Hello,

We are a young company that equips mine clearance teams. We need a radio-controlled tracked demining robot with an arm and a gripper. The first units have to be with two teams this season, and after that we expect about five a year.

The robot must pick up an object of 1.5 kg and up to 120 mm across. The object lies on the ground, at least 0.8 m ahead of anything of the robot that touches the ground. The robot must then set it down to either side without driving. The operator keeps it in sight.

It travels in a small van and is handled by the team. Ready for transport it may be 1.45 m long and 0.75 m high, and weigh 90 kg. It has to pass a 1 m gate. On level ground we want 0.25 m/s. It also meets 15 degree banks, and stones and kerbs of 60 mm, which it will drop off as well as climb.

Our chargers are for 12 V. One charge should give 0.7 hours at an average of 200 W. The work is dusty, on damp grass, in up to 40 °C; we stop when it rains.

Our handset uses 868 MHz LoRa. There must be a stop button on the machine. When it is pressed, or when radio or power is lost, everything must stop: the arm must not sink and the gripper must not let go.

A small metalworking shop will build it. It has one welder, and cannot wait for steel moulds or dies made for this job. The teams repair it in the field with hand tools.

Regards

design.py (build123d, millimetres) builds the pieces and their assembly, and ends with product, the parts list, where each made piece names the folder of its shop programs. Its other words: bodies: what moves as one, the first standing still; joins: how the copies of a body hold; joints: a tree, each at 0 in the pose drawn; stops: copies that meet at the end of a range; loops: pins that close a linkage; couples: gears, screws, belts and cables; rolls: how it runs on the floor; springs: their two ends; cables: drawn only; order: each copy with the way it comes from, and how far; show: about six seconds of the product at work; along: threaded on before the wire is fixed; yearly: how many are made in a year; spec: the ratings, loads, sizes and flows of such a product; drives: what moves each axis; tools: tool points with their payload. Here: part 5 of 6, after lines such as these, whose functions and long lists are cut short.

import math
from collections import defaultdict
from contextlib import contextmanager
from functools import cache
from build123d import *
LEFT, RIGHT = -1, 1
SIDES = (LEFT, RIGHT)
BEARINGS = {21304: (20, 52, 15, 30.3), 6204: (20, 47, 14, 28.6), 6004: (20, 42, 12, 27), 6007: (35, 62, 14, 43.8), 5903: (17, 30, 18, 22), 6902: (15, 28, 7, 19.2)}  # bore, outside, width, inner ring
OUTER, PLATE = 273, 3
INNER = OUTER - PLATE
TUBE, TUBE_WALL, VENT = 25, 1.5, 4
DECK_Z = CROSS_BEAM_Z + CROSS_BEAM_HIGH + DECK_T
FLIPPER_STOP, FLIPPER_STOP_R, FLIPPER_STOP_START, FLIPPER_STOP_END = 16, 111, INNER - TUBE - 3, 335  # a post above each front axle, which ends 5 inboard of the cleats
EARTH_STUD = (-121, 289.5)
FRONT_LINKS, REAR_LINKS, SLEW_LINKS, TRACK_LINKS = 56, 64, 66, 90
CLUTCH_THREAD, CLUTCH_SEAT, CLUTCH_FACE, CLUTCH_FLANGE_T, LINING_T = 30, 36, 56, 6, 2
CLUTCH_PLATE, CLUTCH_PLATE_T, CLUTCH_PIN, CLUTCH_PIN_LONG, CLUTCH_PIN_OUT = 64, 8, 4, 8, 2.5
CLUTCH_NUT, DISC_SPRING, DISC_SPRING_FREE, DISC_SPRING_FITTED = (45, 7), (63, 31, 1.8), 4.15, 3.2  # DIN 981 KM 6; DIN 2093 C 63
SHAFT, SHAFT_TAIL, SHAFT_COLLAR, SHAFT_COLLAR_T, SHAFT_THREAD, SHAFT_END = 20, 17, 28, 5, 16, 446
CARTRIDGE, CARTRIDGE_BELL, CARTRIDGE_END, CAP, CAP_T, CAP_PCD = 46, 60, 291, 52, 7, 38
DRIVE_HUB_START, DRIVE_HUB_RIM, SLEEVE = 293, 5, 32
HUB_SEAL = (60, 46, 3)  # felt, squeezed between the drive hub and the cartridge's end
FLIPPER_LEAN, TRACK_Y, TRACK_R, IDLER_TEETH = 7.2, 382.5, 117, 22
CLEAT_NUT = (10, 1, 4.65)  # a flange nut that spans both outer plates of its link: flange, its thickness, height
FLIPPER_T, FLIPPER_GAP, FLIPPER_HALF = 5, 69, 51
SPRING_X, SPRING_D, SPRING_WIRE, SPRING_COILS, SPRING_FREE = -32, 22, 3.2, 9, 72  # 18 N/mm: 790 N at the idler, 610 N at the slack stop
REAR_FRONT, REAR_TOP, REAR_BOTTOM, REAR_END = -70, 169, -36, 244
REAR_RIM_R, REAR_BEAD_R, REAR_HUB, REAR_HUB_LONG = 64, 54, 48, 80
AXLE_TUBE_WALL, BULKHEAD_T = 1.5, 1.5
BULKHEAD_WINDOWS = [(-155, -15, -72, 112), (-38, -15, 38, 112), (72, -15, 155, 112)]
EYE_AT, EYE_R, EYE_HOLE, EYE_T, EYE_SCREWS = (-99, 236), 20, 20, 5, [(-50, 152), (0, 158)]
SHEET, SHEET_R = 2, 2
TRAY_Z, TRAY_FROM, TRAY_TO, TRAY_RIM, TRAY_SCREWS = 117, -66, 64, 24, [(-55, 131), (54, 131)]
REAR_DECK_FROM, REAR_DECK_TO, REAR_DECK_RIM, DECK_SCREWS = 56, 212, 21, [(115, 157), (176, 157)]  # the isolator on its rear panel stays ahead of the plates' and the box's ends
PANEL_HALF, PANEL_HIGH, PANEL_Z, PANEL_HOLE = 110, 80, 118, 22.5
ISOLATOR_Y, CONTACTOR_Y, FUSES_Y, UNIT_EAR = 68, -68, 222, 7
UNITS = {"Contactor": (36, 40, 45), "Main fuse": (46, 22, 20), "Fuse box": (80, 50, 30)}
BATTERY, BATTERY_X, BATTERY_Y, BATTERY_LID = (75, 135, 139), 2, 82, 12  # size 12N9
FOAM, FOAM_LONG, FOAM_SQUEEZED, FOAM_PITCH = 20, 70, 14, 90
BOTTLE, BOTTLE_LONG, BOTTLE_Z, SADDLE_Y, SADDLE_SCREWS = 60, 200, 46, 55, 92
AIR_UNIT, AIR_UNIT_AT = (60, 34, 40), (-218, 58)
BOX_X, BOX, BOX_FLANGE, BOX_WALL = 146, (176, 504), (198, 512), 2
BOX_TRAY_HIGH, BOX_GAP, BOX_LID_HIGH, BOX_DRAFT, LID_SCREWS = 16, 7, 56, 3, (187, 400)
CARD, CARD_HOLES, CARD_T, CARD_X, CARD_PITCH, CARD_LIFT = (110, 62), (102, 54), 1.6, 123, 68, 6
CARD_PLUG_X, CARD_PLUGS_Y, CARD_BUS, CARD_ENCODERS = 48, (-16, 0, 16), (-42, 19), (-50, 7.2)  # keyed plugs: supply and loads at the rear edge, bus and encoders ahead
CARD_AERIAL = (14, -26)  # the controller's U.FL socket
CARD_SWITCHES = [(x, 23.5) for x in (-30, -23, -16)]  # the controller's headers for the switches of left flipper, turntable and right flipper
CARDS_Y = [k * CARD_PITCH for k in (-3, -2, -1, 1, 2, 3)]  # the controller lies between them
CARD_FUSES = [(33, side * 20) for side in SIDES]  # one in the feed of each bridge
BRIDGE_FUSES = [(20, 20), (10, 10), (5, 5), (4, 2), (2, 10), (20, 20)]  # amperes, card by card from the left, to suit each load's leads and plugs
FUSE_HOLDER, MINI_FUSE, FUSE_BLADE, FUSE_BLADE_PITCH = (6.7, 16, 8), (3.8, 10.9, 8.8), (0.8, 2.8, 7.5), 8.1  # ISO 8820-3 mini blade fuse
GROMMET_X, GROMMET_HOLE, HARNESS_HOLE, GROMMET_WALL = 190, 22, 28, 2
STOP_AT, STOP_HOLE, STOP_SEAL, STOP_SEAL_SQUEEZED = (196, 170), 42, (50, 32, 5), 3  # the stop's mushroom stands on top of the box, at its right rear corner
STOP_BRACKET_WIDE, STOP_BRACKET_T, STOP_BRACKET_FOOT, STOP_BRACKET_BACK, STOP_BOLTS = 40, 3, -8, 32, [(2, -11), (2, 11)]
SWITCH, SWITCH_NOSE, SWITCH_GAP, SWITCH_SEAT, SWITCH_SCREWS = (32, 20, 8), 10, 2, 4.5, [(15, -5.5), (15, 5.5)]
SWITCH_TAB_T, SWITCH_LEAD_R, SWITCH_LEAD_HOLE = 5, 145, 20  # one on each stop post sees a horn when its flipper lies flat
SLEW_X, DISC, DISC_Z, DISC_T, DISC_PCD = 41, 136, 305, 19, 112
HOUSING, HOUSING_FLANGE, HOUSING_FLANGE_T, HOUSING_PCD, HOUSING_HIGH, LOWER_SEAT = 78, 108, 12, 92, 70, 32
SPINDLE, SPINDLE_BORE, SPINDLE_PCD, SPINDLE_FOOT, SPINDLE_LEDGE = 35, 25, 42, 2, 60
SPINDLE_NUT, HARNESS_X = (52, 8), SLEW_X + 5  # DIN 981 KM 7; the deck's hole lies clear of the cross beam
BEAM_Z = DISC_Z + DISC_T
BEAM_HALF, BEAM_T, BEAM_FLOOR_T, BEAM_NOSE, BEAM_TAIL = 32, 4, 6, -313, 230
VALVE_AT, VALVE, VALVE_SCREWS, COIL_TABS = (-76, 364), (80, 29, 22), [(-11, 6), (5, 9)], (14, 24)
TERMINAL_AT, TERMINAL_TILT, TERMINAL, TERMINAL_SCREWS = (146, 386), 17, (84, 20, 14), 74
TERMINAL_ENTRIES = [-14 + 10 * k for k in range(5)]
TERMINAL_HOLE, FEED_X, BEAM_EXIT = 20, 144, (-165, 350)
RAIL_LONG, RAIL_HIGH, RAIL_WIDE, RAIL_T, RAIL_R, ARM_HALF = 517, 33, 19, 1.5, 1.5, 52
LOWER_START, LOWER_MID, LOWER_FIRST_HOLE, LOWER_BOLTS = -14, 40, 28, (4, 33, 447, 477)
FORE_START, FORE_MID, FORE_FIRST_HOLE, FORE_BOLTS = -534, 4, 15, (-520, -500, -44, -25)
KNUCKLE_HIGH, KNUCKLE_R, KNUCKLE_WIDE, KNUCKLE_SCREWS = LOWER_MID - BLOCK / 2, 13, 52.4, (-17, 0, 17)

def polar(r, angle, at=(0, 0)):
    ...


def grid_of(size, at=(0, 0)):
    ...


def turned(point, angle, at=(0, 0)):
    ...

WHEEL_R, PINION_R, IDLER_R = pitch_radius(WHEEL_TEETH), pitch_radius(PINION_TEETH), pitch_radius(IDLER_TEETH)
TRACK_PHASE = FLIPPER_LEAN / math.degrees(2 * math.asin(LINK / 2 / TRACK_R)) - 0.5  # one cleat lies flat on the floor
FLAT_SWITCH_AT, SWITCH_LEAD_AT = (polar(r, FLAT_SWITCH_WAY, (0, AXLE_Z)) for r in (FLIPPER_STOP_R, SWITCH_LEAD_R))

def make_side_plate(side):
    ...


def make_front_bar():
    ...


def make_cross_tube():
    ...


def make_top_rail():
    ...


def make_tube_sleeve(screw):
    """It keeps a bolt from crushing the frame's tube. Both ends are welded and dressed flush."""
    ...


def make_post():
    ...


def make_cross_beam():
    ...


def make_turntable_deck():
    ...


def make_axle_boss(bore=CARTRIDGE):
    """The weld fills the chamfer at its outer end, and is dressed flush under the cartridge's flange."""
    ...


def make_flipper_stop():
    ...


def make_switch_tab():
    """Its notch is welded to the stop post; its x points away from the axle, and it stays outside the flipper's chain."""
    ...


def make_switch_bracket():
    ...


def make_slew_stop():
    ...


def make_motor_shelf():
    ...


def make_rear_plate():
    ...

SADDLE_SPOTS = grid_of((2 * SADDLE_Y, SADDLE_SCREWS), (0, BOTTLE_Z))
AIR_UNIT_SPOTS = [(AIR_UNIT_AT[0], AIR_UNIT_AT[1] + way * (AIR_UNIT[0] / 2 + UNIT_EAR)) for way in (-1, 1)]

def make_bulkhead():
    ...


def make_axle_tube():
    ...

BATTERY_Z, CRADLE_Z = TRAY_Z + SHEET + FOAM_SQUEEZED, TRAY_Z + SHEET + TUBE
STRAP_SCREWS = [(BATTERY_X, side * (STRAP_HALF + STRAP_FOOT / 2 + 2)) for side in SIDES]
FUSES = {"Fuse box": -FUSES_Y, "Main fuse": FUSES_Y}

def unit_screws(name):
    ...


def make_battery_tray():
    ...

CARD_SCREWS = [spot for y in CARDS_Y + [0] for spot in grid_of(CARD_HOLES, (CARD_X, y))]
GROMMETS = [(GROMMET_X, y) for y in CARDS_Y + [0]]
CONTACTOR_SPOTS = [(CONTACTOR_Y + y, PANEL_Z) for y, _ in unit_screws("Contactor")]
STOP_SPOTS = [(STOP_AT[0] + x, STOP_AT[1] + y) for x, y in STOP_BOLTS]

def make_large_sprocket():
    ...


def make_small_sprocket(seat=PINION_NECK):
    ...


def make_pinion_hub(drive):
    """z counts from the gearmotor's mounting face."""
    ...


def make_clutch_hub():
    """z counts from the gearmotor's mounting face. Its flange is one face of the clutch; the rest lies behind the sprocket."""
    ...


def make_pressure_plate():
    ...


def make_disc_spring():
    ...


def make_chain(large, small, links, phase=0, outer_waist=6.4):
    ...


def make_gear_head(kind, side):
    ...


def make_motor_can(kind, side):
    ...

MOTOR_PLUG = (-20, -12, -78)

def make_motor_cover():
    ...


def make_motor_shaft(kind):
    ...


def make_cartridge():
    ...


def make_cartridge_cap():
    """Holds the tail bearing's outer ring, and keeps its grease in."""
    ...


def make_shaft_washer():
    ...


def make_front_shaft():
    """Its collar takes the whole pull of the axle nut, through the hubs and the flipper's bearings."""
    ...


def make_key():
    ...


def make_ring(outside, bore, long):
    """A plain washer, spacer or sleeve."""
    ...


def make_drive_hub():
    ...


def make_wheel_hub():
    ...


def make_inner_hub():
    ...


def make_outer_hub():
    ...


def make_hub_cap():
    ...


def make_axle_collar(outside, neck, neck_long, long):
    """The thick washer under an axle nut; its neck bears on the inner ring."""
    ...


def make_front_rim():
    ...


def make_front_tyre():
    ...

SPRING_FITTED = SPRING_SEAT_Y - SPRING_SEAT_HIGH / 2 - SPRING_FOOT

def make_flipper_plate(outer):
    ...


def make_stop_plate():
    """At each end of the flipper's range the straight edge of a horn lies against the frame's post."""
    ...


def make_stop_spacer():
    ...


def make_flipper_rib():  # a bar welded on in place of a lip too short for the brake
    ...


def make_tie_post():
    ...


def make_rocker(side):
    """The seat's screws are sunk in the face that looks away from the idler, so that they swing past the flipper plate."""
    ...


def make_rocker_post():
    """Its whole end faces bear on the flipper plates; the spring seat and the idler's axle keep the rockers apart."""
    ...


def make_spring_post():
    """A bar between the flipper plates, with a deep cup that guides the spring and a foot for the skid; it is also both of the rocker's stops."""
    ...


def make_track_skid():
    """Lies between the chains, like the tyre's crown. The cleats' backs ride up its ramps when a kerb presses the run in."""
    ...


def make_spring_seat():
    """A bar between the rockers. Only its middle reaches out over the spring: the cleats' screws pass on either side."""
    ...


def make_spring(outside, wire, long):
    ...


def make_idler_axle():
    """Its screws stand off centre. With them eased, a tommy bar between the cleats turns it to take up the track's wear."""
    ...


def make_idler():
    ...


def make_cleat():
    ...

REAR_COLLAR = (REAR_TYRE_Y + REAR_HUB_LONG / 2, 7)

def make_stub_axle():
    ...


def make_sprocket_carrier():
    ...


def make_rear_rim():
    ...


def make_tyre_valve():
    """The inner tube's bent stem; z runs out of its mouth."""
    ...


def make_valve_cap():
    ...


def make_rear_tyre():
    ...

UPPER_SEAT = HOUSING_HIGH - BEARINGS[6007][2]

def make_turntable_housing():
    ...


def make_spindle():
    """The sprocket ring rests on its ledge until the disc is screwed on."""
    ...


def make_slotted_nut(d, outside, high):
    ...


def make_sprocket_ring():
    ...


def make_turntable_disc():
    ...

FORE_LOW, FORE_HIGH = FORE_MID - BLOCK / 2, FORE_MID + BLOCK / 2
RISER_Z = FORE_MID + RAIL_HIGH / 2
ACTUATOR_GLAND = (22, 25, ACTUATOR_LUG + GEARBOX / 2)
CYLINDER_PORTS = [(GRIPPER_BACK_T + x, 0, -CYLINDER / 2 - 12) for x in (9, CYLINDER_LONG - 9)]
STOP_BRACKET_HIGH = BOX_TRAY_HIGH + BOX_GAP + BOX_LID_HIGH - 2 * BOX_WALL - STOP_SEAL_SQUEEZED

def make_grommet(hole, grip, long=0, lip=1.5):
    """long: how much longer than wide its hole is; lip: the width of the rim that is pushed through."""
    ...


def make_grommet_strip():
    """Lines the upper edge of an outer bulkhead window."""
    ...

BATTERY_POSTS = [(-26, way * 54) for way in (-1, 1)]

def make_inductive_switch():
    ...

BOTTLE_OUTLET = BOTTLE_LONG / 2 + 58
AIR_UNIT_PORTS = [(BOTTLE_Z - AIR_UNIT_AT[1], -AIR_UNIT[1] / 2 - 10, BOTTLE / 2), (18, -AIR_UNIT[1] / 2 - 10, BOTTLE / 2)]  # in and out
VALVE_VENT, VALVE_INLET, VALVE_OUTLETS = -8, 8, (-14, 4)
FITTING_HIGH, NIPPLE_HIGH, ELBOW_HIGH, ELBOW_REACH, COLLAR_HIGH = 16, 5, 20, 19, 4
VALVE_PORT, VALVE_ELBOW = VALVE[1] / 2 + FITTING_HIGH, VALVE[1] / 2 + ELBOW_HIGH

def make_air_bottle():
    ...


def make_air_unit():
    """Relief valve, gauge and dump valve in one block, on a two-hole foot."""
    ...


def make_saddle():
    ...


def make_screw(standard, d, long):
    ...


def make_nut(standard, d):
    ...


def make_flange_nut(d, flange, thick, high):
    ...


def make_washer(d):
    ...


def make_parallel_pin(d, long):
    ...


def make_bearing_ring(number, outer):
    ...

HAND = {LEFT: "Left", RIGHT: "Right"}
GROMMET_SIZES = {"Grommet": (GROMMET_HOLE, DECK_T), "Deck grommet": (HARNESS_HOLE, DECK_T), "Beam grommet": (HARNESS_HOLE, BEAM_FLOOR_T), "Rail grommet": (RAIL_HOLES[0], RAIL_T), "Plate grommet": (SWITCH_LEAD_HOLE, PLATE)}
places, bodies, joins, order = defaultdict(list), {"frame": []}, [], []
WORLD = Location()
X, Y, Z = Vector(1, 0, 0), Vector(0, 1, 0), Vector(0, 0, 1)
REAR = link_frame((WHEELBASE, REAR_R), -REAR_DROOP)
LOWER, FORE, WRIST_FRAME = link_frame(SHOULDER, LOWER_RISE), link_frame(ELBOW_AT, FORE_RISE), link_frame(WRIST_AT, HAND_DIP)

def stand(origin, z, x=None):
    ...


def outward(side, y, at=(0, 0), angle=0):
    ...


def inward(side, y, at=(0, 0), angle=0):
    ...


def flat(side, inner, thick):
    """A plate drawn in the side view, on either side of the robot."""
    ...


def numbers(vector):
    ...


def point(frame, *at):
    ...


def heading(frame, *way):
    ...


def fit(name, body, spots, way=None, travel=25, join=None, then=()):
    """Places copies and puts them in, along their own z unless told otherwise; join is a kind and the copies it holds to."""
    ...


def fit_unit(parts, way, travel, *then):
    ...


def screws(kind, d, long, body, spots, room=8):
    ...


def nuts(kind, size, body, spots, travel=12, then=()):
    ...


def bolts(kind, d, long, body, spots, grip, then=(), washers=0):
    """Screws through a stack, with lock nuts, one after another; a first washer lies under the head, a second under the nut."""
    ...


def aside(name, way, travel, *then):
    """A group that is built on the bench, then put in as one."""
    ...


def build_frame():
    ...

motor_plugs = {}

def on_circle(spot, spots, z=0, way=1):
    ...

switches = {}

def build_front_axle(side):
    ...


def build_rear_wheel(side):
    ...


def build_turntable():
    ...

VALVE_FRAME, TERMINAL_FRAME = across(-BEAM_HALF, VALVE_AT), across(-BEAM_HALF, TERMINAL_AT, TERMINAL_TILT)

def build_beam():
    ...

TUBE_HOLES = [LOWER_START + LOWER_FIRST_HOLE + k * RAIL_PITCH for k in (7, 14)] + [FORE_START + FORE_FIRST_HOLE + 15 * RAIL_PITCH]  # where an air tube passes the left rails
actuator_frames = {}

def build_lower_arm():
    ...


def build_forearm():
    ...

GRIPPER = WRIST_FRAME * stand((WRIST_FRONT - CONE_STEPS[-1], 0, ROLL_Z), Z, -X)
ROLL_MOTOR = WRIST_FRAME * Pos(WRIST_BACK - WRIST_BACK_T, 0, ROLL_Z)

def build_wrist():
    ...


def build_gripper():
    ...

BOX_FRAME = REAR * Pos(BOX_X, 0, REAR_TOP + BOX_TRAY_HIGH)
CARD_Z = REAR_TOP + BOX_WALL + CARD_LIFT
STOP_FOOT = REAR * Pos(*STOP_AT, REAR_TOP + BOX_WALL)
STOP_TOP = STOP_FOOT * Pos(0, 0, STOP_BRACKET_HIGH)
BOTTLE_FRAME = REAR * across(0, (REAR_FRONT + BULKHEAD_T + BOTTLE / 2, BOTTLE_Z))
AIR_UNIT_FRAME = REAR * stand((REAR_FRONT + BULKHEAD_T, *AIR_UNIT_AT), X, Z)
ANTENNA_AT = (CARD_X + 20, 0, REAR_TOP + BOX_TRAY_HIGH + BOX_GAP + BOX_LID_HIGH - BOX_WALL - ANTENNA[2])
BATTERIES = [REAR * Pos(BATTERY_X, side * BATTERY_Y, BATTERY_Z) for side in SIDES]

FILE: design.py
def build_supply():
    body, up, rearward = "frame", heading(REAR, 0, 0, 1), heading(REAR, 1, 0, 0)
    side_screws = lambda side, spots: [REAR * outward(side, OUTER, spot) for spot in spots]
    wall = REAR * stand((REAR_FRONT + BULKHEAD_T, 0, 0), X, Y)
    for shift in (0, BULKHEAD_WINDOWS[0][0] - BULKHEAD_WINDOWS[-1][0]):
        fit("Grommet strip", body, wall * Pos(shift, 0, -BULKHEAD_T), travel=10, join=("glue", "Bulkhead-1"))
    with aside("air bottle", up, 190):
        bottle = fit("Air bottle", body, BOTTLE_FRAME)
        fit("Saddle", body, [wall * Pos(side * SADDLE_Y, BOTTLE_Z, 0) * Rot(0, 0, 90) for side in SIDES], travel=65, join=("clamp", bottle))
    for y, z in SADDLE_SPOTS:
        bolts("cap", 5, 12, body, on_circle(wall, [(y, z)], 2), 2 + BULKHEAD_T, [Y * math.copysign(45, y)])
    fit("Air unit", body, AIR_UNIT_FRAME, up, 130)
    bolts("cap", 5, 12, body, on_circle(wall, AIR_UNIT_SPOTS, 3), 3 + BULKHEAD_T, [Y * 110])
    tray = fit("Battery tray", body, REAR * Pos(0, 0, TRAY_Z), travel=60)
    for side in SIDES:
        bolts("cap", 6, 16, body, side_screws(side, TRAY_SCREWS), PLATE + SHEET)
        fit("Lifting eye", body, REAR * flat(side, INNER - EYE_T, EYE_T), Y * -side)
        bolts("cap", 6, 16, body, side_screws(side, EYE_SCREWS), PLATE + EYE_T)
        fit("Stud sleeve", body, inward(side, INNER, EARTH_STUD), travel=30)
        bolts("hex", 8, 40, body, [outward(side, OUTER, EARTH_STUD)], PLATE + TUBE)
    for name, y in FUSES.items():
        fit(name, body, REAR * Pos(0, y, TRAY_Z + SHEET), travel=60)
        bolts("cap", 5, 16, body, on_circle(REAR * Pos(0, y, TRAY_Z + SHEET), unit_screws(name), 3), 3 + SHEET, [Y * math.copysign(100, -y)])
    fit("Battery pad", body, [spot * Pos(0, way * FOAM_PITCH / 2, -FOAM_SQUEEZED) for spot in BATTERIES for way in (-1, 1)], travel=60, join=("glue", tray))
    fit("Bolt sleeve", body, on_circle(REAR, STRAP_SCREWS, TRAY_Z + SHEET), travel=60)
    fit("Battery cradle", body, REAR * Pos(BATTERY_X, 0, CRADLE_Z), travel=60)
    for spot in BATTERIES:
        fit_unit([("Battery", body, spot), ("Battery lid", body, spot)], up, 60)
    fit("Battery strap", body, REAR * Pos(BATTERY_X, 0, CRADLE_Z + SHEET), travel=BATTERY[2])
    bolts("hex", 6, 40, body, on_circle(REAR, STRAP_SCREWS, CRADLE_Z + 2 * SHEET), TUBE + 3 * SHEET)
    panel = REAR * stand((REAR_DECK_TO, 0, 0), X, Y)
    behind = lambda y: panel * Pos(y, PANEL_Z, -SHEET) * Rot(180, 0, 0)
    with aside("rear deck", up, 90):
        fit("Rear deck", body, REAR * Pos(0, 0, REAR_TOP))
        fit("Isolator", body, panel * Pos(ISOLATOR_Y, PANEL_Z, 0), travel=50)
        fit("Panel nut", body, behind(ISOLATOR_Y), travel=50)
        fit("Contactor", body, behind(CONTACTOR_Y))
        bolts("cap", 5, 16, body, on_circle(panel, CONTACTOR_SPOTS), SHEET + 3)
        fit("Box tray", body, BOX_FRAME * Rot(180, 0, 0), up)
        fit("Grommet", body, on_circle(REAR, GROMMETS, REAR_TOP - SHEET))
        fit("Standoff", body, on_circle(REAR, CARD_SCREWS, REAR_TOP + BOX_WALL))
        nuts("plain", 3, body, on_circle(REAR, CARD_SCREWS, REAR_TOP - SHEET, -1), 6)
        for k, (y, ratings) in enumerate(zip(CARDS_Y, BRIDGE_FUSES), 1):
            spot = REAR * Pos(CARD_X, y, CARD_Z)
            with aside(f"driver card {k}", up, 25):
                card = fit("Driver card", body, spot)
                for amps, seat in zip(ratings, on_circle(spot, CARD_FUSES, CARD_T)):
                    holder = fit("Fuse holder", body, seat, join=("solder", card))
                    fit(f"Bridge fuse {amps} A", body, seat * Pos(0, 0, FUSE_HOLDER[2]), travel=10, join=("press", holder))  # its blades are pushed into the contacts by hand
        fit("Controller", body, REAR * Pos(CARD_X, 0, CARD_Z))
        screws("cap", 3, 5, body, on_circle(REAR, CARD_SCREWS, CARD_Z + CARD_T))
        with aside("stop button", up, 40):
            bracket = fit("Stop bracket", body, STOP_FOOT)
            fit("Stop seal", body, STOP_TOP, join=("glue", bracket))
            fit("Stop button", body, STOP_TOP, travel=50)
            fit("Panel nut", body, STOP_TOP * Pos(0, 0, -STOP_BRACKET_T) * Rot(180, 0, 0), travel=45, then=[Vector(rearward) * -45])
        for x, y in STOP_SPOTS:
            bolts("cap", 5, 16, body, on_circle(REAR, [(x, y)], REAR_TOP - SHEET, -1), SHEET + BOX_WALL + STOP_BRACKET_T, [Y * math.copysign(30, y - STOP_AT[1])])
    for side in SIDES:
        bolts("cap", 6, 16, body, side_screws(side, DECK_SCREWS), PLATE + SHEET, [Vector(rearward) * 150])
    fit("Lid spacer", body, on_circle(BOX_FRAME, grid_of(LID_SCREWS)))
    with aside("box lid", up, 60):
        lid = fit("Box lid", body, BOX_FRAME * Pos(0, 0, BOX_GAP))
        fit("Antenna", body, REAR * Pos(*ANTENNA_AT), -Vector(up), 60, ("glue", lid))
    bolts("button", 4, 20, body, on_circle(BOX_FRAME, grid_of(LID_SCREWS), BOX_GAP + BOX_WALL), BOX_GAP + 2 * BOX_WALL)


build_frame()
tyres = {f"{HAND[side].lower()} {wheel}": build(side) for wheel, build in (("front wheel", build_front_axle), ("rear wheel", build_rear_wheel)) for side in SIDES}
build_turntable()
build_supply()
build_beam()
build_lower_arm()
build_forearm()
build_wrist()
build_gripper()

# Cables and air tubes
# Supply: two 12 V 9 Ah batteries in parallel, linked by 16 mm2; 25 mm2 leads, a 125 A main fuse and the isolator.
# Drive rail, 12 V 120 A: contactor, fuse box, and a fuse and two leads to each driver card.
# Control rail, 12 V 2 A: from the isolator through a 3 A fuse to the controller, which makes 5 V, 1 A, and 3.3 V for the radio.
#   The contactor doesn't cut it. It feeds the three switches, 15 mA each, and goes along the bus to every driver card, which makes 5 V, 50 mA,
#   for its microcontroller and encoders: the counts run on through a stop or a loss of the radio.
# Driver cards, two bridges each. A four-wire bus runs from card to card. From left to right, with the box's fuse and the card's supply leads:
#   left wheels, 2 x 20 A stalled, 40 A fuse, 6 mm2; left flipper and turntable, limited to 2 x 10 A, 25 A fuse, 4 mm2;
#   shoulder and elbow, limited to 2 x 5 A, 10 A fuse, 1.5 mm2; wrist and roll, limited to 4 A and 0.8 A, 5 A fuse, 1.5 mm2;
#   valve coil and right flipper, 0.25 A and 10 A, 15 A fuse, 2.5 mm2; right wheels, as the left. Their plugs bear 60 A (supply) and 30 A (loads).
# Each bridge takes its 12 V through a shunt, so its current limit also sees a lead that touches ground, and through a fuse of its own on the card,
#   which guards both leads of its load: wheels 20 A and flippers and turntable 10 A, on 2.5 mm2; shoulder and elbow 5 A, wrist 4 A and roll 2 A,
#   on 0.75 mm2; valve coil 2 A, on 0.5 mm2.
# Plugs at the boards, one kind for each pin-out: the cards' supply XT60, loads XT30, encoders JST PH 4; the bus JST XH 4;
#   the controller's supply JST VH 2, stop contact JST NV 2, coils Molex Mini-Fit Jr 2, switches JST XH 3.
# Wheels, flippers, turntable: red and black 2.5 mm2 leads, ISO 6722 FLRY-B, 105 C, good for 29 A. The worms lock themselves, so there are no brakes.
# Encoders: flippers and turntable have a grey lead to a header on their card. Actuators and roll motor have theirs in the motor's cable,
#   2 x 0.75 and 4 x 0.14 mm2, whose thin cores go on from the plug to the header. Each card stores its counts when its axes come to rest.
#   The actuators' are checked at their limit switches as the arm folds, the roll's at its stop.
# Switches: three inductive ones, each with a grey lead to the controller. Two say that a flipper lies flat, and only then may the arm unfold
#   or slew; one says that the beam points ahead. Only then, and while the shoulder's and elbow's counts stand at their inner limit switches,
#   may a flipper leave flat. The switches' edges set the counts, also after a clutch has slipped.
# Arm: four such cables and the valve's rise through the spindle to plugs on the terminal block; each motor's own lead has an in-line plug.
# Stop button, on top of the box: one contact lies in the coils of the contactor, 0.35 A, and of the dump valve, 0.15 A, so it cuts every motor, the valve and
#   the air, as does the loss of the radio. The other tells the controller, which keeps them off until the operator resets it.
# Gripper: its valve latches and its cylinder has check valves, so without power or air the fingers neither close nor let go.
# Radio: 868 MHz LoRa, 100 mW, with its antenna under the box's lid.
# Air: bottle, 6 bar regulator, relief and dump valves, a 6 mm tube through the spindle to the valve, and two along the arm to the cylinder;
#   the valve's fourth port vents.
# Slack: the leads twist in the spindle, loop beside the shoulder and go round the outside of the elbow, which frees them as it opens;
#   one air tube has a free loop beside the elbow, and the loops under the forearm feed the wrist's pitch and roll.
# The boards' firmware, the operator's transmitter and the charger are left out

cables = []
RED, BLACK, WHITE, GREY, AIR = "#d8281e plastic", "black rubber", "white plastic", "#a8a49c plastic", "clear"
MAIN_LEAD, BATTERY_LINK, MOTOR_LEAD, ENCODER_LEAD, SWITCH_LEAD, THIN_LEAD = 9, 7.2, 3, 3.5, 3, 2  # 25, 16 and 2.5 mm2, 4 and 3 x 0.14 mm2, 0.5 mm2
CARD_LEADS = (4.3, 3.6, 2.6, 2.6, 3, 4.3)  # 6, 4, 1.5, 1.5, 2.5 and 6 mm2
ACTUATOR_CABLE, SMALL_CABLE, AIR_TUBE, CABLE_TIE, TIE_HEAD = 6, 5, 6, 1.6, 4.5
BEND, MAIN_BEND, LOOM_BEND = 19, 28, 23  # radii: three diameters or more
LOOM_RING = 4.4  # four cables round the middle of a loom


def run(body, frame, *corners, bend=BEND):
    """A cable's way on one body, its corners rounded. From one run to the next it hangs free."""
    spots = [Vector(point(frame, *corner)) for corner in corners]
    legs = [b - a for a, b in zip(spots, spots[1:])]
    ways = [leg.normalized() for leg in legs]
    wanted = [0] + [max(bend / 4, bend * math.tan(math.radians(a.get_angle(b) / 2))) for a, b in zip(ways, ways[1:])] + [0]
    room = [min(1, (leg.length - 0.5) / (a + b or 1)) for leg, a, b in zip(legs, wanted, wanted[1:])]
    marks = [(spots[0], ways[0])]
    for k, spot in enumerate(spots[1:-1]):
        reach = wanted[k + 1] * min(room[k], room[k + 1])
        marks += [(spot - ways[k] * reach, ways[k]), (spot + ways[k + 1] * reach, ways[k + 1])]
    return [(body, at, way) for at, way in marks + [(spots[-1], ways[-1])]]


def curve(body, frame, *spots):
    """A free loop through points."""
    spots = [Vector(point(frame, *spot)) for spot in spots]
    return [(body, at, (after - before).normalized()) for before, at, after in zip(spots[:1] + spots, spots, spots[1:] + spots[-1:])]


def beside(marks, aside, u, v=0):
    """The way of a lead next to another's: u along a direction that is carried round the bends, v square to it."""
    before, shifted = marks[0][2], []
    aside = (aside - before * aside.dot(before)).normalized()
    for body, at, way in marks:
        aside -= (before + way) * (aside.dot(way) / (1 + before.dot(way)))
        shifted.append((body, at + aside * u + way.cross(aside) * v, way))
        before = way
    return shifted


def cable(d, finish, *runs):
    cables.append({"d": d, "finish": finish, "through": [[body, numbers(at), numbers(way)] for marks in runs for body, at, way in marks]})


def pair(d, marks, aside=Y, v=0):
    for finish, way in ((RED, 1), (BLACK, -1)):
        cable(d, finish, beside(marks, aside, way * d / 2, v))


def tie(finish, body, frame, x, low, high, tail=0):
    """A cable tie round what lies between two corners (y, z) of a link's section, with its head and what is left of its tail on top."""
    (y0, z0), (y1, z1) = ([v + way * CABLE_TIE / 2 for v in corner] for corner, way in ((low, -1), (high, 1)))
    y = (y0 + y1) / 2
    loop = [(y, z1), (y1, z1), (y1, z0), (y0, z0), (y0, z1), (y, z1)]
    cable(CABLE_TIE, finish, run(body, frame, *[(x, *spot) for spot in loop], bend=2))
    if tail:
        cable(TIE_HEAD, finish, run(body, frame, (x, y, z1), (x, y, z1 + TIE_HEAD)))
        cable(CABLE_TIE, finish, run(body, frame, (x, y, z1), (x, y, z1 + tail)))


def in_line(name, body, frame, way, travel):
    """A connector that hangs in its lead, and the lead's way through it along x."""
    fit(name, body, frame, way, travel)
    return run(body, frame, (-12, 0, 0), (12, 0, 0))


def rear(*corners, bend=BEND):
    return run("frame", REAR, *corners, bend=bend)


BOARD_TOP, LOOP_Z, LANE_Z, LOW_LANE_Z = CARD_Z + CARD_T, CARD_Z + 54, REAR_TOP - 23, TRAY_Z - 18
IN_GROMMET = [(3.5, -3.6), (-4, 0), (3.5, 3.6)]  # where the lead of each of a board's plugs passes
SWITCHES_IN_GROMMET = [(0, 0), (-5.5, 4.5), (-1.5, 6.5)]


def from_board(board_y, plug):
    """The corners from a board's plug, over and into its grommet."""
    x, y = CARD_X + CARD_PLUG_X, board_y + CARD_PLUGS_Y[plug]
    hole = (GROMMET_X + IN_GROMMET[plug][0], board_y + IN_GROMMET[plug][1])
    return [(x, y, BOARD_TOP + 0.5), (hole[0] - 44, y, LOOP_Z), (*hole, LOOP_Z), (*hole, REAR_TOP + 5)]


def down_from(board_y, plug, z):
    *over, (x, y, _) = from_board(board_y, plug)
    return over + [(x, y, z)]


def from_header(board_y, plug):
    """The corners from the encoder header that goes with a plug, up to a little below the leads' loops."""
    x, y = CARD_X + CARD_ENCODERS[0], board_y + math.copysign(CARD_ENCODERS[1], CARD_PLUGS_Y[plug])
    return [(x, y, BOARD_TOP + 1), (x, y, LOOP_Z - 12), (x + 60, board_y + CARD_PLUGS_Y[plug], LOOP_Z - 12)]


def wire_supply():
    main = lambda finish, *corners: cable(MAIN_LEAD, finish, rear(*corners, bend=MAIN_BEND))
    x, top = BATTERY_X + BATTERY_POSTS[0][0], BATTERY_Z + BATTERY[2] + 2.5
    minus, plus = ([side * BATTERY_Y + y for side in SIDES] for _, y in BATTERY_POSTS)
    for finish, (left, right), bow in ((RED, plus, -12), (BLACK, minus, 12)):
        cable(BATTERY_LINK, finish, curve("frame", REAR, (x, left, top), (x + bow, left + 35, top + 5), (x + bow, right - 35, top + 5), (x, right, top)))
    fuse, box = (TRAY_Z + SHEET + UNITS[name][2] for name in ("Main fuse", "Fuse box"))
    switch, coil, lug = REAR_DECK_TO - 45, REAR_DECK_TO - SHEET - UNITS["Contactor"][2], MAIN_LEAD / 2 - 0.5
    main(RED, (x, plus[1], top), (-15, FUSES_Y, top + 20), (-15, FUSES_Y, fuse))
    main(BLACK, (x, minus[0], top), (-62, minus[0] - 12, top + 12), (-52, minus[0] - 28, box + 50), (x, -FUSES_Y, box + 36), (x, -FUSES_Y, box))
    main(RED, (15, FUSES_Y, fuse + lug), (95, FUSES_Y - 10, fuse + 14), (95, ISOLATOR_Y + 5, PANEL_Z), (switch, ISOLATOR_Y + 5, PANEL_Z))
    main(RED, (switch, ISOLATOR_Y - 5, PANEL_Z), (136, ISOLATOR_Y - 5, PANEL_Z), (136, CONTACTOR_Y + 10, PANEL_Z), (coil, CONTACTOR_Y + 10, PANEL_Z))
    main(RED, (coil, CONTACTOR_Y - 10, PANEL_Z), (95, CONTACTOR_Y - 10, PANEL_Z), (95, -185, box + 10), (15, 15 - FUSES_Y, box + lug))
    outlet = UNITS["Fuse box"][0] / 2
    for k, (y, d) in enumerate(zip(CARDS_Y, CARD_LEADS)):
        lane, way_out = 152 - 8 * k, 8 * k - 20 - FUSES_Y
        along_deck = [(lane, way_out, LANE_Z)] + [(lane, y, LANE_Z)] * (k > 0)
        pair(d, rear((outlet, way_out, LANE_Z), *along_deck, *down_from(y, 1, LANE_Z)[::-1], bend=16), Vector(heading(REAR, 0, 0, 1)))
    thin = lambda *corners: rear(*corners, bend=8)
    supply = beside(thin(*from_board(0, 1)), Y, THIN_LEAD / 2), beside(thin(*from_board(0, 1)), Y, -THIN_LEAD / 2)
    fit("Control fuse", "frame", REAR * stand((160, 38, 134), X, Y), -Z, 120)  # it hangs in its lead
    cable(THIN_LEAD, RED, supply[0], thin((186, 1, 160), (186, 1, 140), (150, 8, 136), (150, 25, 134)))
    cable(THIN_LEAD, RED, thin((150, 51, 134), (150, ISOLATOR_Y, 132), (switch, ISOLATOR_Y, PANEL_Z + 8)))
    cable(THIN_LEAD, BLACK, supply[1], thin((186, -1, 163), (186, -1, 154), (76, -1, 154), (76, -165, 164), (30, -FUSES_Y, 163), (10, -FUSES_Y, box)))
    over, block, plug_x = LOOP_Z + 8, REAR_TOP + BOX_WALL + STOP_BRACKET_HIGH - 36, CARD_X + CARD_PLUG_X
    to_stop = lambda x, y: [(x, STOP_AT[1] + y, over), (x, STOP_AT[1] + y, block), (STOP_AT[0] - 9, STOP_AT[1] + y, block)]  # over the cards' leads to its contact block
    pair(THIN_LEAD, thin((plug_x, CARD_PLUGS_Y[0], BOARD_TOP + 0.5), (160, CARD_PLUGS_Y[0], over), *to_stop(160, 0)), X)  # the stop's second contact
    cable(THIN_LEAD, RED, thin((plug_x, CARD_PLUGS_Y[2] + 2, BOARD_TOP + 0.5), (165, CARD_PLUGS_Y[2] + 2, over), *to_stop(165, -4)))
    cable(THIN_LEAD, RED, thin(*to_stop(155, 4)[::-1], (155, -4, over), (194, -4, over), (194, -4, PANEL_Z + 12), (158, -4, PANEL_Z + 12), (146, CONTACTOR_Y + 4, PANEL_Z + 14), (coil, CONTACTOR_Y + 4, PANEL_Z + 14)))
    cable(THIN_LEAD, BLACK, beside(thin(*from_board(0, 2)), Y, -THIN_LEAD / 2), thin((193.5, 2.5, 160), (198, 2.5, 140), (198, -30, 138), (154, -40, 138), (154, CONTACTOR_Y - 4, PANEL_Z + 18), (coil, CONTACTOR_Y - 4, PANEL_Z + 14)))
    dump = run("frame", AIR_UNIT_FRAME, (16, 0, AIR_UNIT[2] + 40), (16, 0, AIR_UNIT[2] + 28))
    pair(THIN_LEAD, thin((coil, CONTACTOR_Y, PANEL_Z - 14), (140, CONTACTOR_Y, PANEL_Z - 14), (120, CONTACTOR_Y - 10, 86), (60, AIR_UNIT_AT[0], 76)) + dump)
    boards, x = sorted(CARDS_Y + [0]), CARD_X + CARD_BUS[0]
    for left, right in zip(boards, boards[1:]):
        cable(ENCODER_LEAD, "#2448c8 plastic", rear((x, left + CARD_BUS[1], BOARD_TOP), (x, left + CARD_BUS[1], BOARD_TOP + 28), (x, right - CARD_BUS[1], BOARD_TOP + 28), (x, right - CARD_BUS[1], BOARD_TOP)))
    x, y = CARD_X + CARD_AERIAL[0], CARD_AERIAL[1]
    cable(1.2, BLACK, thin((x, y, BOARD_TOP), (x, y, LOOP_Z - 10), (ANTENNA_AT[0], -15, LOOP_Z), (ANTENNA_AT[0], -15, ANTENNA_AT[2])))


CONNECTOR = stand((-75, 95, 218), Z, (0, 1, -0.2))
SPINDLE_RING, FEED_Z = 6.3, 301  # six leads stand round the spindle's axis, 3 clear of its bore


def through_spindle(k, y, *onward):
    """The way of one of the six leads that rise through the spindle, go down through the beam's floor, and come out under it."""
    u, v = polar(SPINDLE_RING, 60 * k + 30)
    x, low = HARNESS_X - 2.3 + u, 174 if k % 3 == 1 else 180
    below = run("frame", WORLD, (185, y, 232), (165, y, 226), (120, y, low), (x, y, low), (x, v, low), (x, v, DECK_Z))
    over = beside(run("turntable", WORLD, (SLEW_X, 0, DISC_Z), (SLEW_X, 0, 358), (FEED_X, 0, 358), (FEED_X, 0, BEAM_Z), bend=BEND + SPINDLE_RING), X, u, v)
    return below + over[:-1] + run("turntable", WORLD, (FEED_X - u, v, BEAM_Z - 1), (FEED_X - u, v, FEED_Z), *onward)


def forward_at(y):
    """Under the battery tray, and through a window of the bulkhead."""
    return [(110, y, LOW_LANE_Z), (REAR_FRONT - 10, y, LOW_LANE_Z)]


def wire_chassis():
    frame = lambda *corners: run("frame", WORLD, *corners, bend=14)
    plug = lambda joint, out=0: tuple(point(motor_plugs[joint], *MOTOR_PLUG[:2], MOTOR_PLUG[2] - out))
    for side, board, outer in ((LEFT, CARDS_Y[0], 0), (RIGHT, CARDS_Y[-1], 2)):
        front, back = (f"{HAND[side].lower()} {wheel} wheel" for wheel in ("front", "rear"))
        x, y, z = point(REAR.inverse(), *plug(back))
        pair(MOTOR_LEAD, rear(*down_from(board, outer, LANE_Z - 7), (x, side * 165, LANE_Z - 7), (x, side * 165, z), (x, y, z), bend=14))
        pair(MOTOR_LEAD, rear(*down_from(board, 2 - outer, LANE_Z + 2), (175, side * 152, LANE_Z - 6), (160, side * 143, LOW_LANE_Z), *forward_at(side * 143), bend=14) + frame((170, side * 143, 235), plug(front, 45), plug(front)))

    def with_encoder(board, plug, y, *onward):
        way = rear(*down_from(CARDS_Y[board], plug, LOW_LANE_Z), *forward_at(y), bend=14) + [mark for marks in onward for mark in marks]
        pair(MOTOR_LEAD, way, v=-1.3)
        cable(ENCODER_LEAD, GREY, rear(*from_header(CARDS_Y[board], plug), bend=12), beside(way, Y, 0, 1.6)[2:])

    with_encoder(1, 0, -132, frame((110, -134, 226), (-35, -175, 216), (-70, -186, 166), (-155, -183, 166), (-165, -180, 205), plug("left flipper", 11), plug("left flipper")))
    with_encoder(1, 2, -121, frame((110, -121, 226), (-35, -150, 216), (-62, -160, 172), plug("slew", 22), plug("slew")))
    with_encoder(4, 2, 125, frame((110, 118, 228), (10, 62, 226), (-75, 45, 228), (-75, 66, 224)), in_line("Motor connector", "frame", CONNECTOR, -X, 140), frame((-76, 124, 211), (-84, 140, 204), (-105, 160, 190), plug("right flipper", 22), plug("right flipper")))

    def to_switch(k, joint, y, *onward):
        """From the controller, through the bulkhead's middle window."""
        (x0, y0), (x1, y1) = CARD_SWITCHES[k], SWITCHES_IN_GROMMET[k]
        in_box = [(CARD_X + x0, y0, BOARD_TOP + 1), (CARD_X + x0, y0, LOOP_Z - 10 - 4 * k), (GROMMET_X + x1, y1, LOOP_Z - 10 - 4 * k), (GROMMET_X + x1, y1, LOW_LANE_Z)]
        ends = [point(switches[joint], x, 0, SWITCH[2] / 2) for x in (SWITCH_LEAD_R - FLIPPER_STOP_R, SWITCH[0] - SWITCH_NOSE)]
        cable(SWITCH_LEAD, GREY, run("frame", WORLD, *[point(REAR, *corner) for corner in in_box + forward_at(y)], *onward, *ends, bend=10))

    x, z = SWITCH_LEAD_AT
    for k, side in ((0, LEFT), (2, RIGHT)):
        to_switch(k, f"{HAND[side].lower()} flipper", side * 8, (186, side * 8, 238), (186, side * 60, z), (186, side * 228, z), (x, side * 228, z))
    to_switch(1, "slew", 20)

    def to_terminal(k, y, pole):
        x, z = turned((TERMINAL_ENTRIES[pole], -TERMINAL[1] / 2), TERMINAL_TILT, TERMINAL_AT)
        return through_spindle(k, y, (x, -41, FEED_Z), (x, -41, z))

    for side, board, leads in ((LEFT, CARDS_Y[2], ((0, ACTUATOR_CABLE, 3, 3), (2, ACTUATOR_CABLE, 4, 1))), (RIGHT, CARDS_Y[3], ((0, ACTUATOR_CABLE, 0, 0), (2, SMALL_CABLE, 1, 2)))):
        x = GROMMET_X + IN_GROMMET[0][0]
        loom = rear((x, board, REAR_TOP - 1), (x, board, LANE_Z - 1), (x, side * 114, LANE_Z - 1), (x, side * 114, LOW_LANE_Z), *forward_at(side * 91), bend=21)
        for plug_k, d, k, pole in leads:
            way = beside(loom, Y, IN_GROMMET[plug_k][1])
            cable(d, BLACK, rear(*from_board(board, plug_k)), way, to_terminal(k, way[-1][1].Y, pole))
            header, above, _ = from_header(board, plug_k)
            end = (CARD_X + CARD_PLUG_X - 7, board + CARD_PLUGS_Y[plug_k], BOARD_TOP + 1)
            cable(ENCODER_LEAD, GREY, rear(header, above, (end[0], above[1], BOARD_TOP + 20), end, bend=12))  # it comes down between the card's fuses
    cable(SMALL_CABLE, BLACK, rear(*down_from(CARDS_Y[4], 0, LOW_LANE_Z), *forward_at(104)), to_terminal(2, 104, 4))


def wire_arm():
    beam, lower, fore = (lambda *corners, bend=BEND, body=body, frame=frame: run(body, frame, *corners, bend=bend) for body, frame in (("turntable", WORLD), ("lower arm", LOWER), ("forearm", FORE)))
    x, y, z = ACTUATOR_GLAND
    gland = lambda joint, *before: run(f"{joint} actuator", actuator_frames[joint], *before, (x, y + BEND + 1, z), ACTUATOR_GLAND)
    # One loom leaves the terminal block, passes out through the beam's right side, stays above the slew stop, loops toward the shoulder's axis and comes in under the right rail.
    (x0, z0), (x1, z1), out = TERMINAL_AT, BEAM_EXIT, ARM_HALF + 7
    in_beam = beam((x0, -BEAM_HALF, z0), (x0, 18, z0 - 2), (40, 18, 366), (10, 18, 360), bend=LOOM_BEND)
    to_arm = beam((-100, 0, z1), (x1, 0, z1), (x1, out, z1), (-236, out, z1), (-254, out, 327), (-267, out, 327), bend=LOOM_BEND)
    to_arm += lower((8, out, -8), (8, out, 16), (112, out, 12), (122, 12, 10), (130, 12, 46), bend=22)[:-1]
    loom = {name: beside(in_beam + to_arm, X, *polar(LOOM_RING, 90 * k + 90)) for k, name in enumerate(("shoulder", "wrist", "roll", "elbow"))}  # an air tube takes the shoulder lead's place

    over_tube = curve("shoulder actuator", WORLD, (-23, -15, 434), (4, -2, 444), (28, 24, 440))
    plug = in_line("Arm connector", "shoulder actuator", actuator_frames["shoulder"] * stand((x, y + BEND + 1, 75), X, -Z), Y, 60)
    cable(ACTUATOR_CABLE, WHITE, loom["shoulder"][: len(in_beam)], beam((-25, 8, 346), (-60, -23, 346), (-112, -23, 356), (-104, -16, 404), (-66, -16, 420)), over_tube, plug, gland("shoulder", (x, y + BEND + 1, 50)))
    plug = in_line("Arm connector", "lower arm", LOWER * Pos(166, 15, 53), Z, 15)
    pair(2.4, loom["elbow"] + plug[:1], X, -1.2)
    cable(3, GREY, beside(loom["elbow"] + plug[:1], X, 0, 1.3))
    cable(ACTUATOR_CABLE, WHITE, plug[1:], lower((200, 9, 53), (238, -26, 56), (330, -22, 58), (410, -14, 58), (410, -46, 76), (378, -46, 76)), gland("elbow", (x + 24, y + BEND + 1, z - 14)))  # the case draws the bight out as the elbow opens

    def round_elbow(before, y, *onward):
        """Under the head block, round the ends of the rails, and over the root block."""
        return lower(*before, (415, 0.8 * y, 19), (450, y, 19), (530, y, 19), (530, y, 74)) + fore((0, y, 24), (-70, y, 24), *onward)

    up_lower = lower((155, -2, 50), (200, -19, 34), (340, -21, 32), bend=22)
    plug = in_line("Arm connector", "forearm", FORE * Pos(-228, -20, 12) * Rot(0, 0, 180), Z, 40)
    cable(ACTUATOR_CABLE, WHITE, loom["wrist"], beside(up_lower, Z, 3), round_elbow([(375, -20, 33)], -27.5, (-110, -24, 13), (-185, -24, 12)), plug,
          fore((-280, -20, 12), (-305, -14, 8), (-319, -13, 12)), gland("wrist", (x + 10, y + BEND + 1, z - 14)))
    hang = curve("forearm", WORLD, (-246, -27, 547), (-293, -27, 521), (-339, -27, 495), (-385, -33, 484))
    plug = in_line("Arm connector", "wrist", ROLL_MOTOR * stand((-13, -43, -38), -Y, Z), -Y, 30)
    cable(SMALL_CABLE, WHITE, loom["roll"], beside(up_lower, Z, -3), round_elbow([(375, -25, 27)], -33.2, (-85, -30, 24), (-115, -29.8, 13), (-320, -29.8, 12)), hang, plug, run("wrist", ROLL_MOTOR, (-13, -43, -18), (-13, -43, -13)))
    coil = (VALVE[0] / 2 + COIL_TABS[1] + 10, -30, 14.5)
    cable(SMALL_CABLE, BLACK, run("turntable", TERMINAL_FRAME, (-30, -TERMINAL[1] / 2, 3), (-30, -33, 3), (-75, -14, 3), bend=15), run("turntable", VALVE_FRAME, (coil[0] + 36, -20, 5), (coil[0] + 16, -30, 12), coil, bend=15))
    for finish, tab, low in zip((RED, BLACK), COIL_TABS, (coil[1] - 1, coil[1] + 1)):
        cable(THIN_LEAD, finish, run("turntable", VALVE_FRAME, (coil[0], low, coil[2]), (VALVE[0] / 2 + tab, low, coil[2]), (VALVE[0] / 2 + tab, -19, coil[2]), bend=7))

    def to_cylinder(k):
        """Down from the right rail, past the wrist's right side, and up to a port."""
        y, port = 45 + 6.5 * k, CYLINDER_PORTS[k]
        loop = curve("forearm", WORLD, (-245, 22 + 6.5 * k, 535), (-290, y - 8, 494), (-334, y - 4, 478), (-380, y, 482))
        return loop + run("wrist", WRIST_FRAME, (-35, y + 4, 2), (-73, y + 14, 16)) + run("hand", GRIPPER, (-28, -y - 26, -24), (port[0], -56, -54), (port[0], 0, -54), port)

    port = lambda x: run("turntable", VALVE_FRAME, (x, -VALVE_ELBOW, VALVE[2] / 2 + ELBOW_REACH - COLLAR_HIGH), (x, -VALVE_ELBOW, VALVE[2] / 2 + ELBOW_REACH + 4))
    inlet, outlet = (tuple(point(AIR_UNIT_FRAME, *spot)) for spot in AIR_UNIT_PORTS)
    cable(AIR_TUBE, AIR, run("frame", WORLD, point(BOTTLE_FRAME, 0, 0, BOTTLE_OUTLET), inlet))
    x, z = REAR_FRONT + BULKHEAD_T + BOTTLE / 2, AIR_UNIT_AT[1] + AIR_UNIT_PORTS[1][0]
    cable(AIR_TUBE, AIR, run("frame", WORLD, outlet, Vector(outlet) + Y), rear((x, -170, z), (x, -80, LOW_LANE_Z - 10), (REAR_FRONT, -80, LOW_LANE_Z - 7)), through_spindle(5, -80, (112, -30, FEED_Z), (98, -48, 335)),
          curve("turntable", WORLD, (83, -48, 360), (56, -47, 392), (15, -44, 419), (-22, -43, 428)), run("turntable", VALVE_FRAME, (VALVE_INLET + 22, VALVE_PORT + 28, VALVE[2] / 2), (VALVE_INLET, VALVE_PORT + 22, VALVE[2] / 2), (VALVE_INLET, VALVE_PORT, VALVE[2] / 2)))
    first, second, third = TUBE_HOLES
    inside, outside = 2 + BEND - ARM_HALF, -ARM_HALF - 2
    in_rail = lower((first - 25, outside - BEND, LOWER_MID - 3), (first, outside - BEND, LOWER_MID), (first, inside, LOWER_MID), (second, inside, LOWER_MID), (second, outside - 3, LOWER_MID))
    free_loop = curve("forearm", FORE, (-110, -78, -70), (-124, -116, -67), (-145, -152, -57), (-163, -168, -35), (-168, -160, -12), (-159, -125, 1), (-143, -82, 4))  # as long as the open elbow needs
    cable(AIR_TUBE, AIR, port(VALVE_OUTLETS[0]), curve("turntable", WORLD, (-118, -88, 319), (-169, -82, 314), (-208, -75, 290), (-250, -75, 257), (-305, -75, 266), (-325, -75, 308), (-297, -75, 350)),
          curve("lower arm", WORLD, (-215, -74, 396), (-185, -73, 415)), in_rail, free_loop,
          fore((third, outside - 3, FORE_MID), (third, inside, FORE_MID), (-240, inside, FORE_MID), (-280, -24, 2), (-320, 20, 0), (-355, 21, -10)), to_cylinder(0))
    top = LOWER_MID + RAIL_HIGH / 2
    cable(AIR_TUBE, AIR, port(VALVE_OUTLETS[1]), curve("turntable", WORLD, (-45, -84, 329), (-10, -74, 332), (19, -66, 348), (35, -62, 382), (19, -58, 415), (-19, -48, 435), (-54, -34, 424), (-70, -23, 394), (-84, -15, 365), (-112, -9, 347)),
          loom["shoulder"][len(in_beam) + 1 :], round_elbow([(125, 16, 42), (130, 22, top + 6), (165, 40, top + 3), (345, 40, top + 3), (385, 20, top + 4)], 29, (-110, 28, 10), (-320, 28, 2), (-355, 27.5, -10)), to_cylinder(1))
    tie(WHITE, "forearm", FORE, -352, (-ARM_HALF, FORE_LOW - RAIL_T), (-24, RISER_Z), 10)
    tie(WHITE, "forearm", FORE, -352, (17, FORE_LOW - RAIL_T), (ARM_HALF, RISER_Z))
    tie(WHITE, "forearm", WORLD, -334, (38, 474.5), (50.5, 481.5))
    tie(WHITE, "elbow actuator", actuator_frames["elbow"] * stand((0, 0, 0), X, Z), 160, (-15, -17), (15, 18))
    tie(WHITE, "turntable", Pos(-250, -75, 257) * Rot(0, 166, 0), 0, (-AIR_TUBE / 2, -AIR_TUBE / 2), (AIR_TUBE / 2, AIR_TUBE / 2), 14)
    for x in (198, 331):
        tie(BLACK, "lower arm", LOWER, x, (ARM_HALF - RAIL_WIDE, KNUCKLE_HIGH - RAIL_T), (ARM_HALF, top + AIR_TUBE))


wire_supply()
wire_chassis()
wire_arm()


def copies(name, piece):
    return [spot * piece for spot in places[name]]


if __name__ == "__main__":
    assembly = Compound(children=[
        *copies("Left side plate", make_side_plate(LEFT)),  # Left side plate

        *copies("Front bar", make_front_bar()),  # Front bar
        *copies("Cross tube", make_cross_tube()),  # Cross tube
        *copies("Top rail", make_top_rail()),  # Top rail
        *copies("Post", make_post()),  # Post
        *copies("Cross beam", make_cross_beam()),  # Cross beam
        *copies("Right side plate", make_side_plate(RIGHT)),  # Right side plate
        *copies("Slew stop", make_slew_stop()),  # Slew stop
        *copies("Axle boss", make_axle_boss()),  # Axle boss
        *copies("Flipper stop", make_flipper_stop()),  # Flipper stop
        *copies("Switch tab", make_switch_tab()),  # Switch tab
        *copies("Switch bracket", make_switch_bracket()),  # Switch bracket
        *copies("Frame sleeve", make_tube_sleeve(6)),  # Frame sleeve
        *copies("Turntable deck", make_turntable_deck()),  # Turntable deck
        *copies("Bulkhead", make_bulkhead()),  # Bulkhead
        *copies("Rear plate", make_rear_plate()),  # Rear plate
        *copies("Axle tube", make_axle_tube()),  # Axle tube
        *copies("Axle cartridge", make_cartridge()),  # Axle cartridge
        *copies("Bearing 21304 inner ring", make_bearing_ring(21304, outer=False)),  # Bearing 21304 inner ring
        *copies("Bearing 21304 outer ring", make_bearing_ring(21304, outer=True)),  # Bearing 21304 outer ring
        *copies("Bearing 6204 inner ring", make_bearing_ring(6204, outer=False)),  # Bearing 6204 inner ring
        *copies("Bearing 6204 outer ring", make_bearing_ring(6204, outer=True)),  # Bearing 6204 outer ring
        *copies("Bearing 5903 inner ring", make_bearing_ring(5903, outer=False)),  # Bearing 5903 inner ring
        *copies("Bearing 5903 outer ring", make_bearing_ring(5903, outer=True)),  # Bearing 5903 outer ring
        *copies("Hex bolt M6x16", make_screw("ISO4017", 6, 16)),  # Hex bolt M6x16
        *copies("Lock nut M6", make_nut("ISO10511", 6)),  # Lock nut M6
        *copies("Cartridge cap", make_cartridge_cap()),  # Cartridge cap
        *copies("Cap screw M4x16", make_screw("ISO4762", 4, 16)),  # Cap screw M4x16
        *copies("Front shaft", make_front_shaft()),  # Front shaft
        *copies("Shaft washer", make_shaft_washer()),  # Shaft washer
        *copies("Countersunk screw M6x16", make_screw("ISO10642", 6, 16)),  # Countersunk screw M6x16
        *copies("Left wheel gear head", make_gear_head("wheel", LEFT)),  # Left wheel gear head
        *copies("Left wheel motor can", make_motor_can("wheel", LEFT)),  # Left wheel motor can
        *copies("Left wheel motor cover", make_motor_cover()),  # Left wheel motor cover
        *copies("Left wheel motor shaft", make_motor_shaft("wheel")),  # Left wheel motor shaft
        *copies("Washer M6", make_washer(6)),  # Washer M6
        *copies("Hex bolt M6x25", make_screw("ISO4017", 6, 25)),  # Hex bolt M6x25
        *copies("Pinion hub", make_pinion_hub("front wheel")),  # Pinion hub
        *copies("Small sprocket", make_small_sprocket()),  # Small sprocket
        *copies("Washer M8", make_washer(8)),  # Washer M8
        *copies("Lock nut M8", make_nut("ISO10511", 8)),  # Lock nut M8
        *copies("Left gear head", make_gear_head("slow", LEFT)),  # Left gear head
        *copies("Left motor can", make_motor_can("slow", LEFT)),  # Left motor can
        *copies("Left motor cover", make_motor_cover()),  # Left motor cover
        *copies("Left motor shaft", make_motor_shaft("slow")),  # Left motor shaft
        *copies("Cap screw M6x25", make_screw("ISO4762", 6, 25)),  # Cap screw M6x25
        *copies("Long pinion hub", make_clutch_hub()),  # Long pinion hub
        *copies("Clutch lining", make_ring(CLUTCH_FACE, CLUTCH_SEAT + 0.2, LINING_T)),  # Clutch lining
        *copies("Clutch sprocket", make_small_sprocket(CLUTCH_SEAT)),  # Clutch sprocket
        *copies("Clutch pin", make_parallel_pin(CLUTCH_PIN, CLUTCH_PIN_LONG)),  # Clutch pin
        *copies("Pressure plate", make_pressure_plate()),  # Pressure plate
        *copies("Disc spring", make_disc_spring()),  # Disc spring
        *copies("Clutch nut", make_slotted_nut(CLUTCH_THREAD, *CLUTCH_NUT)),  # Clutch nut
        *copies("Washer M10", make_washer(10)),  # Washer M10
        *copies("Lock nut M10", make_nut("ISO10511", 10)),  # Lock nut M10
        *copies("Plate grommet", make_grommet(*GROMMET_SIZES["Plate grommet"], lip=0.8)),  # Plate grommet
        *copies("Inductive switch", make_inductive_switch()),  # Inductive switch
        *copies("Key", make_key()),  # Key
        *copies("Drive hub", make_drive_hub()),  # Drive hub
        *copies("Hub seal", make_ring(*HUB_SEAL[:2], DRIVE_HUB_START - CARTRIDGE_END)),  # Hub seal
        *copies("Large sprocket", make_large_sprocket()),  # Large sprocket
        *copies("Hex bolt M6x12", make_screw("ISO4017", 6, 12)),  # Hex bolt M6x12
        *copies("Front chain", make_chain(WHEEL_R, PINION_R, FRONT_LINKS)),  # Front chain
        *copies("Inner flipper hub", make_inner_hub()),  # Inner flipper hub
        *copies("Stop plate", make_stop_plate()),  # Stop plate
        *copies("Stop spacer", make_stop_spacer()),  # Stop spacer
        *copies("Inner flipper plate", make_flipper_plate(outer=False)),  # Inner flipper plate
        *copies("Front rim", make_front_rim()),  # Front rim
        *copies("Front tyre", make_front_tyre()),  # Front tyre
        *copies("Wheel hub", make_wheel_hub()),  # Wheel hub
        *copies("Track chain", make_chain(TRACK_R, IDLER_R, TRACK_LINKS, TRACK_PHASE, 0)),  # Track chain
        *copies("Cleat", make_cleat()),  # Cleat
        *copies("Button screw M4x18", make_screw("ISO7380", 4, 18)),  # Button screw M4x18
        *copies("Flange nut M4", make_flange_nut(4, *CLEAT_NUT)),  # Flange nut M4
        *copies("Right rocker", make_rocker(RIGHT)),  # Right rocker
        *copies("Spring seat", make_spring_seat()),  # Spring seat
        *copies("Countersunk screw M5x16", make_screw("ISO10642", 5, 16)),  # Countersunk screw M5x16
        *copies("Idler axle", make_idler_axle()),  # Idler axle
        *copies("Rocker post", make_rocker_post()),  # Rocker post
        *copies("Idler", make_idler()),  # Idler
        *copies("Left rocker", make_rocker(LEFT)),  # Left rocker
        *copies("Cap screw M6x16", make_screw("ISO4762", 6, 16)),  # Cap screw M6x16
        *copies("Spring post", make_spring_post()),  # Spring post
        *copies("Track skid", make_track_skid()),  # Track skid
        *copies("Cap screw M5x25", make_screw("ISO4762", 5, 25)),  # Cap screw M5x25
        *copies("Track spring", make_spring(SPRING_D, SPRING_WIRE, SPRING_FITTED)),  # Track spring
        *copies("Hex bolt M8x20", make_screw("ISO4017", 8, 20)),  # Hex bolt M8x20
        *copies("Tie post", make_tie_post()),  # Tie post
        *copies("Hex bolt M10x25", make_screw("ISO4017", 10, 25)),  # Hex bolt M10x25
        *copies("Outer flipper plate", make_flipper_plate(outer=True)),  # Outer flipper plate
        *copies("Flipper rib", make_flipper_rib()),  # Flipper rib
        *copies("Outer flipper hub", make_outer_hub()),  # Outer flipper hub
        *copies("Cap screw M6x20", make_screw("ISO4762", 6, 20)),  # Cap screw M6x20
        *copies("Hub cap", make_hub_cap()),  # Hub cap
        *copies("Button screw M5x16", make_screw("ISO7380", 5, 16)),  # Button screw M5x16
        *copies("Thin nut M20", make_nut("ISO4035", 20)),  # Thin nut M20
        *copies("Front axle collar", make_axle_collar(36, SHAFT_COLLAR, FLIPPER_T + 0.5, FLIPPER_T + 3)),  # Front axle collar
        *copies("Lock nut M16", make_nut("ISO10511", 16)),  # Lock nut M16
        *copies("Right wheel gear head", make_gear_head("wheel", RIGHT)),  # Right wheel gear head
        *copies("Right wheel motor can", make_motor_can("wheel", RIGHT)),  # Right wheel motor can
        *copies("Right wheel motor cover", make_motor_cover()),  # Right wheel motor cover
        *copies("Right wheel motor shaft", make_motor_shaft("wheel")),  # Right wheel motor shaft
        *copies("Right gear head", make_gear_head("slow", RIGHT)),  # Right gear head
        *copies("Right motor can", make_motor_can("slow", RIGHT)),  # Right motor can
        *copies("Right motor cover", make_motor_cover()),  # Right motor cover
        *copies("Right motor shaft", make_motor_shaft("slow")),  # Right motor shaft
        *copies("Stub axle", make_stub_axle()),  # Stub axle
        *copies("Rear rim", make_rear_rim()),  # Rear rim
        *copies("Tyre valve", make_tyre_valve()),  # Tyre valve
        *copies("Tyre valve cap", make_valve_cap()),  # Tyre valve cap
        *copies("Rear tyre", make_rear_tyre()),  # Rear tyre
        *copies("Bearing 6004 inner ring", make_bearing_ring(6004, outer=False)),  # Bearing 6004 inner ring
        *copies("Bearing 6004 outer ring", make_bearing_ring(6004, outer=True)),  # Bearing 6004 outer ring
        *copies("Bearing sleeve", make_ring(26, SHAFT + 0.2, REAR_HUB_LONG - 2 * BEARINGS[6004][2])),  # Bearing sleeve
        *copies("Sprocket carrier", make_sprocket_carrier()),  # Sprocket carrier
        *copies("Cap screw M6x12", make_screw("ISO4762", 6, 12)),  # Cap screw M6x12
        *copies("Rear axle collar", make_axle_collar(50, 26, 1.5, REAR_COLLAR[1])),  # Rear axle collar
        *copies("Rear chain", make_chain(WHEEL_R, PINION_R, REAR_LINKS)),  # Rear chain
        *copies("Motor shelf", make_motor_shelf()),  # Motor shelf
        *copies("Countersunk screw M6x25", make_screw("ISO10642", 6, 25)),  # Countersunk screw M6x25
        *copies("Short pinion hub", make_pinion_hub("slew")),  # Short pinion hub
        *copies("Hex bolt M6x45", make_screw("ISO4017", 6, 45)),  # Hex bolt M6x45
        *copies("Deck grommet", make_grommet(*GROMMET_SIZES["Deck grommet"])),  # Deck grommet
        *copies("Turntable housing", make_turntable_housing()),  # Turntable housing
        *copies("Bearing 6007 inner ring", make_bearing_ring(6007, outer=False)),  # Bearing 6007 inner ring
        *copies("Bearing 6007 outer ring", make_bearing_ring(6007, outer=True)),  # Bearing 6007 outer ring
        *copies("Spindle sleeve", make_ring(BEARINGS[6007][3] - 0.8, SPINDLE + 0.2, UPPER_SEAT - LOWER_SEAT)),  # Spindle sleeve
        *copies("Spindle", make_spindle()),  # Spindle
        *copies("Spindle washer", make_ring(BEARINGS[6007][3] - 0.8, SPINDLE + 0.2, 3)),  # Spindle washer
        *copies("Spindle nut", make_slotted_nut(SPINDLE, *SPINDLE_NUT)),  # Spindle nut
        *copies("Sprocket ring", make_sprocket_ring()),  # Sprocket ring
        *copies("Turntable chain", make_chain(WHEEL_R, PINION_R, SLEW_LINKS)),  # Turntable chain
        *copies("Turntable disc", make_turntable_disc()),  # Turntable disc
        *copies("Cap screw M8x35", make_screw("ISO4762", 8, 35)),  # Cap screw M8x35
        *copies("Grommet strip", make_grommet_strip()),  # Grommet strip
        *copies("Air bottle", make_air_bottle()),  # Air bottle
        *copies("Saddle", make_saddle()),  # Saddle
        *copies("Cap screw M5x12", make_screw("ISO4762", 5, 12)),  # Cap screw M5x12
        *copies("Lock nut M5", make_nut("ISO10511", 5)),  # Lock nut M5
        *copies("Air unit", make_air_unit()),  # Air unit
        *copies("Battery tray", make_battery_tray()),  # Battery tray
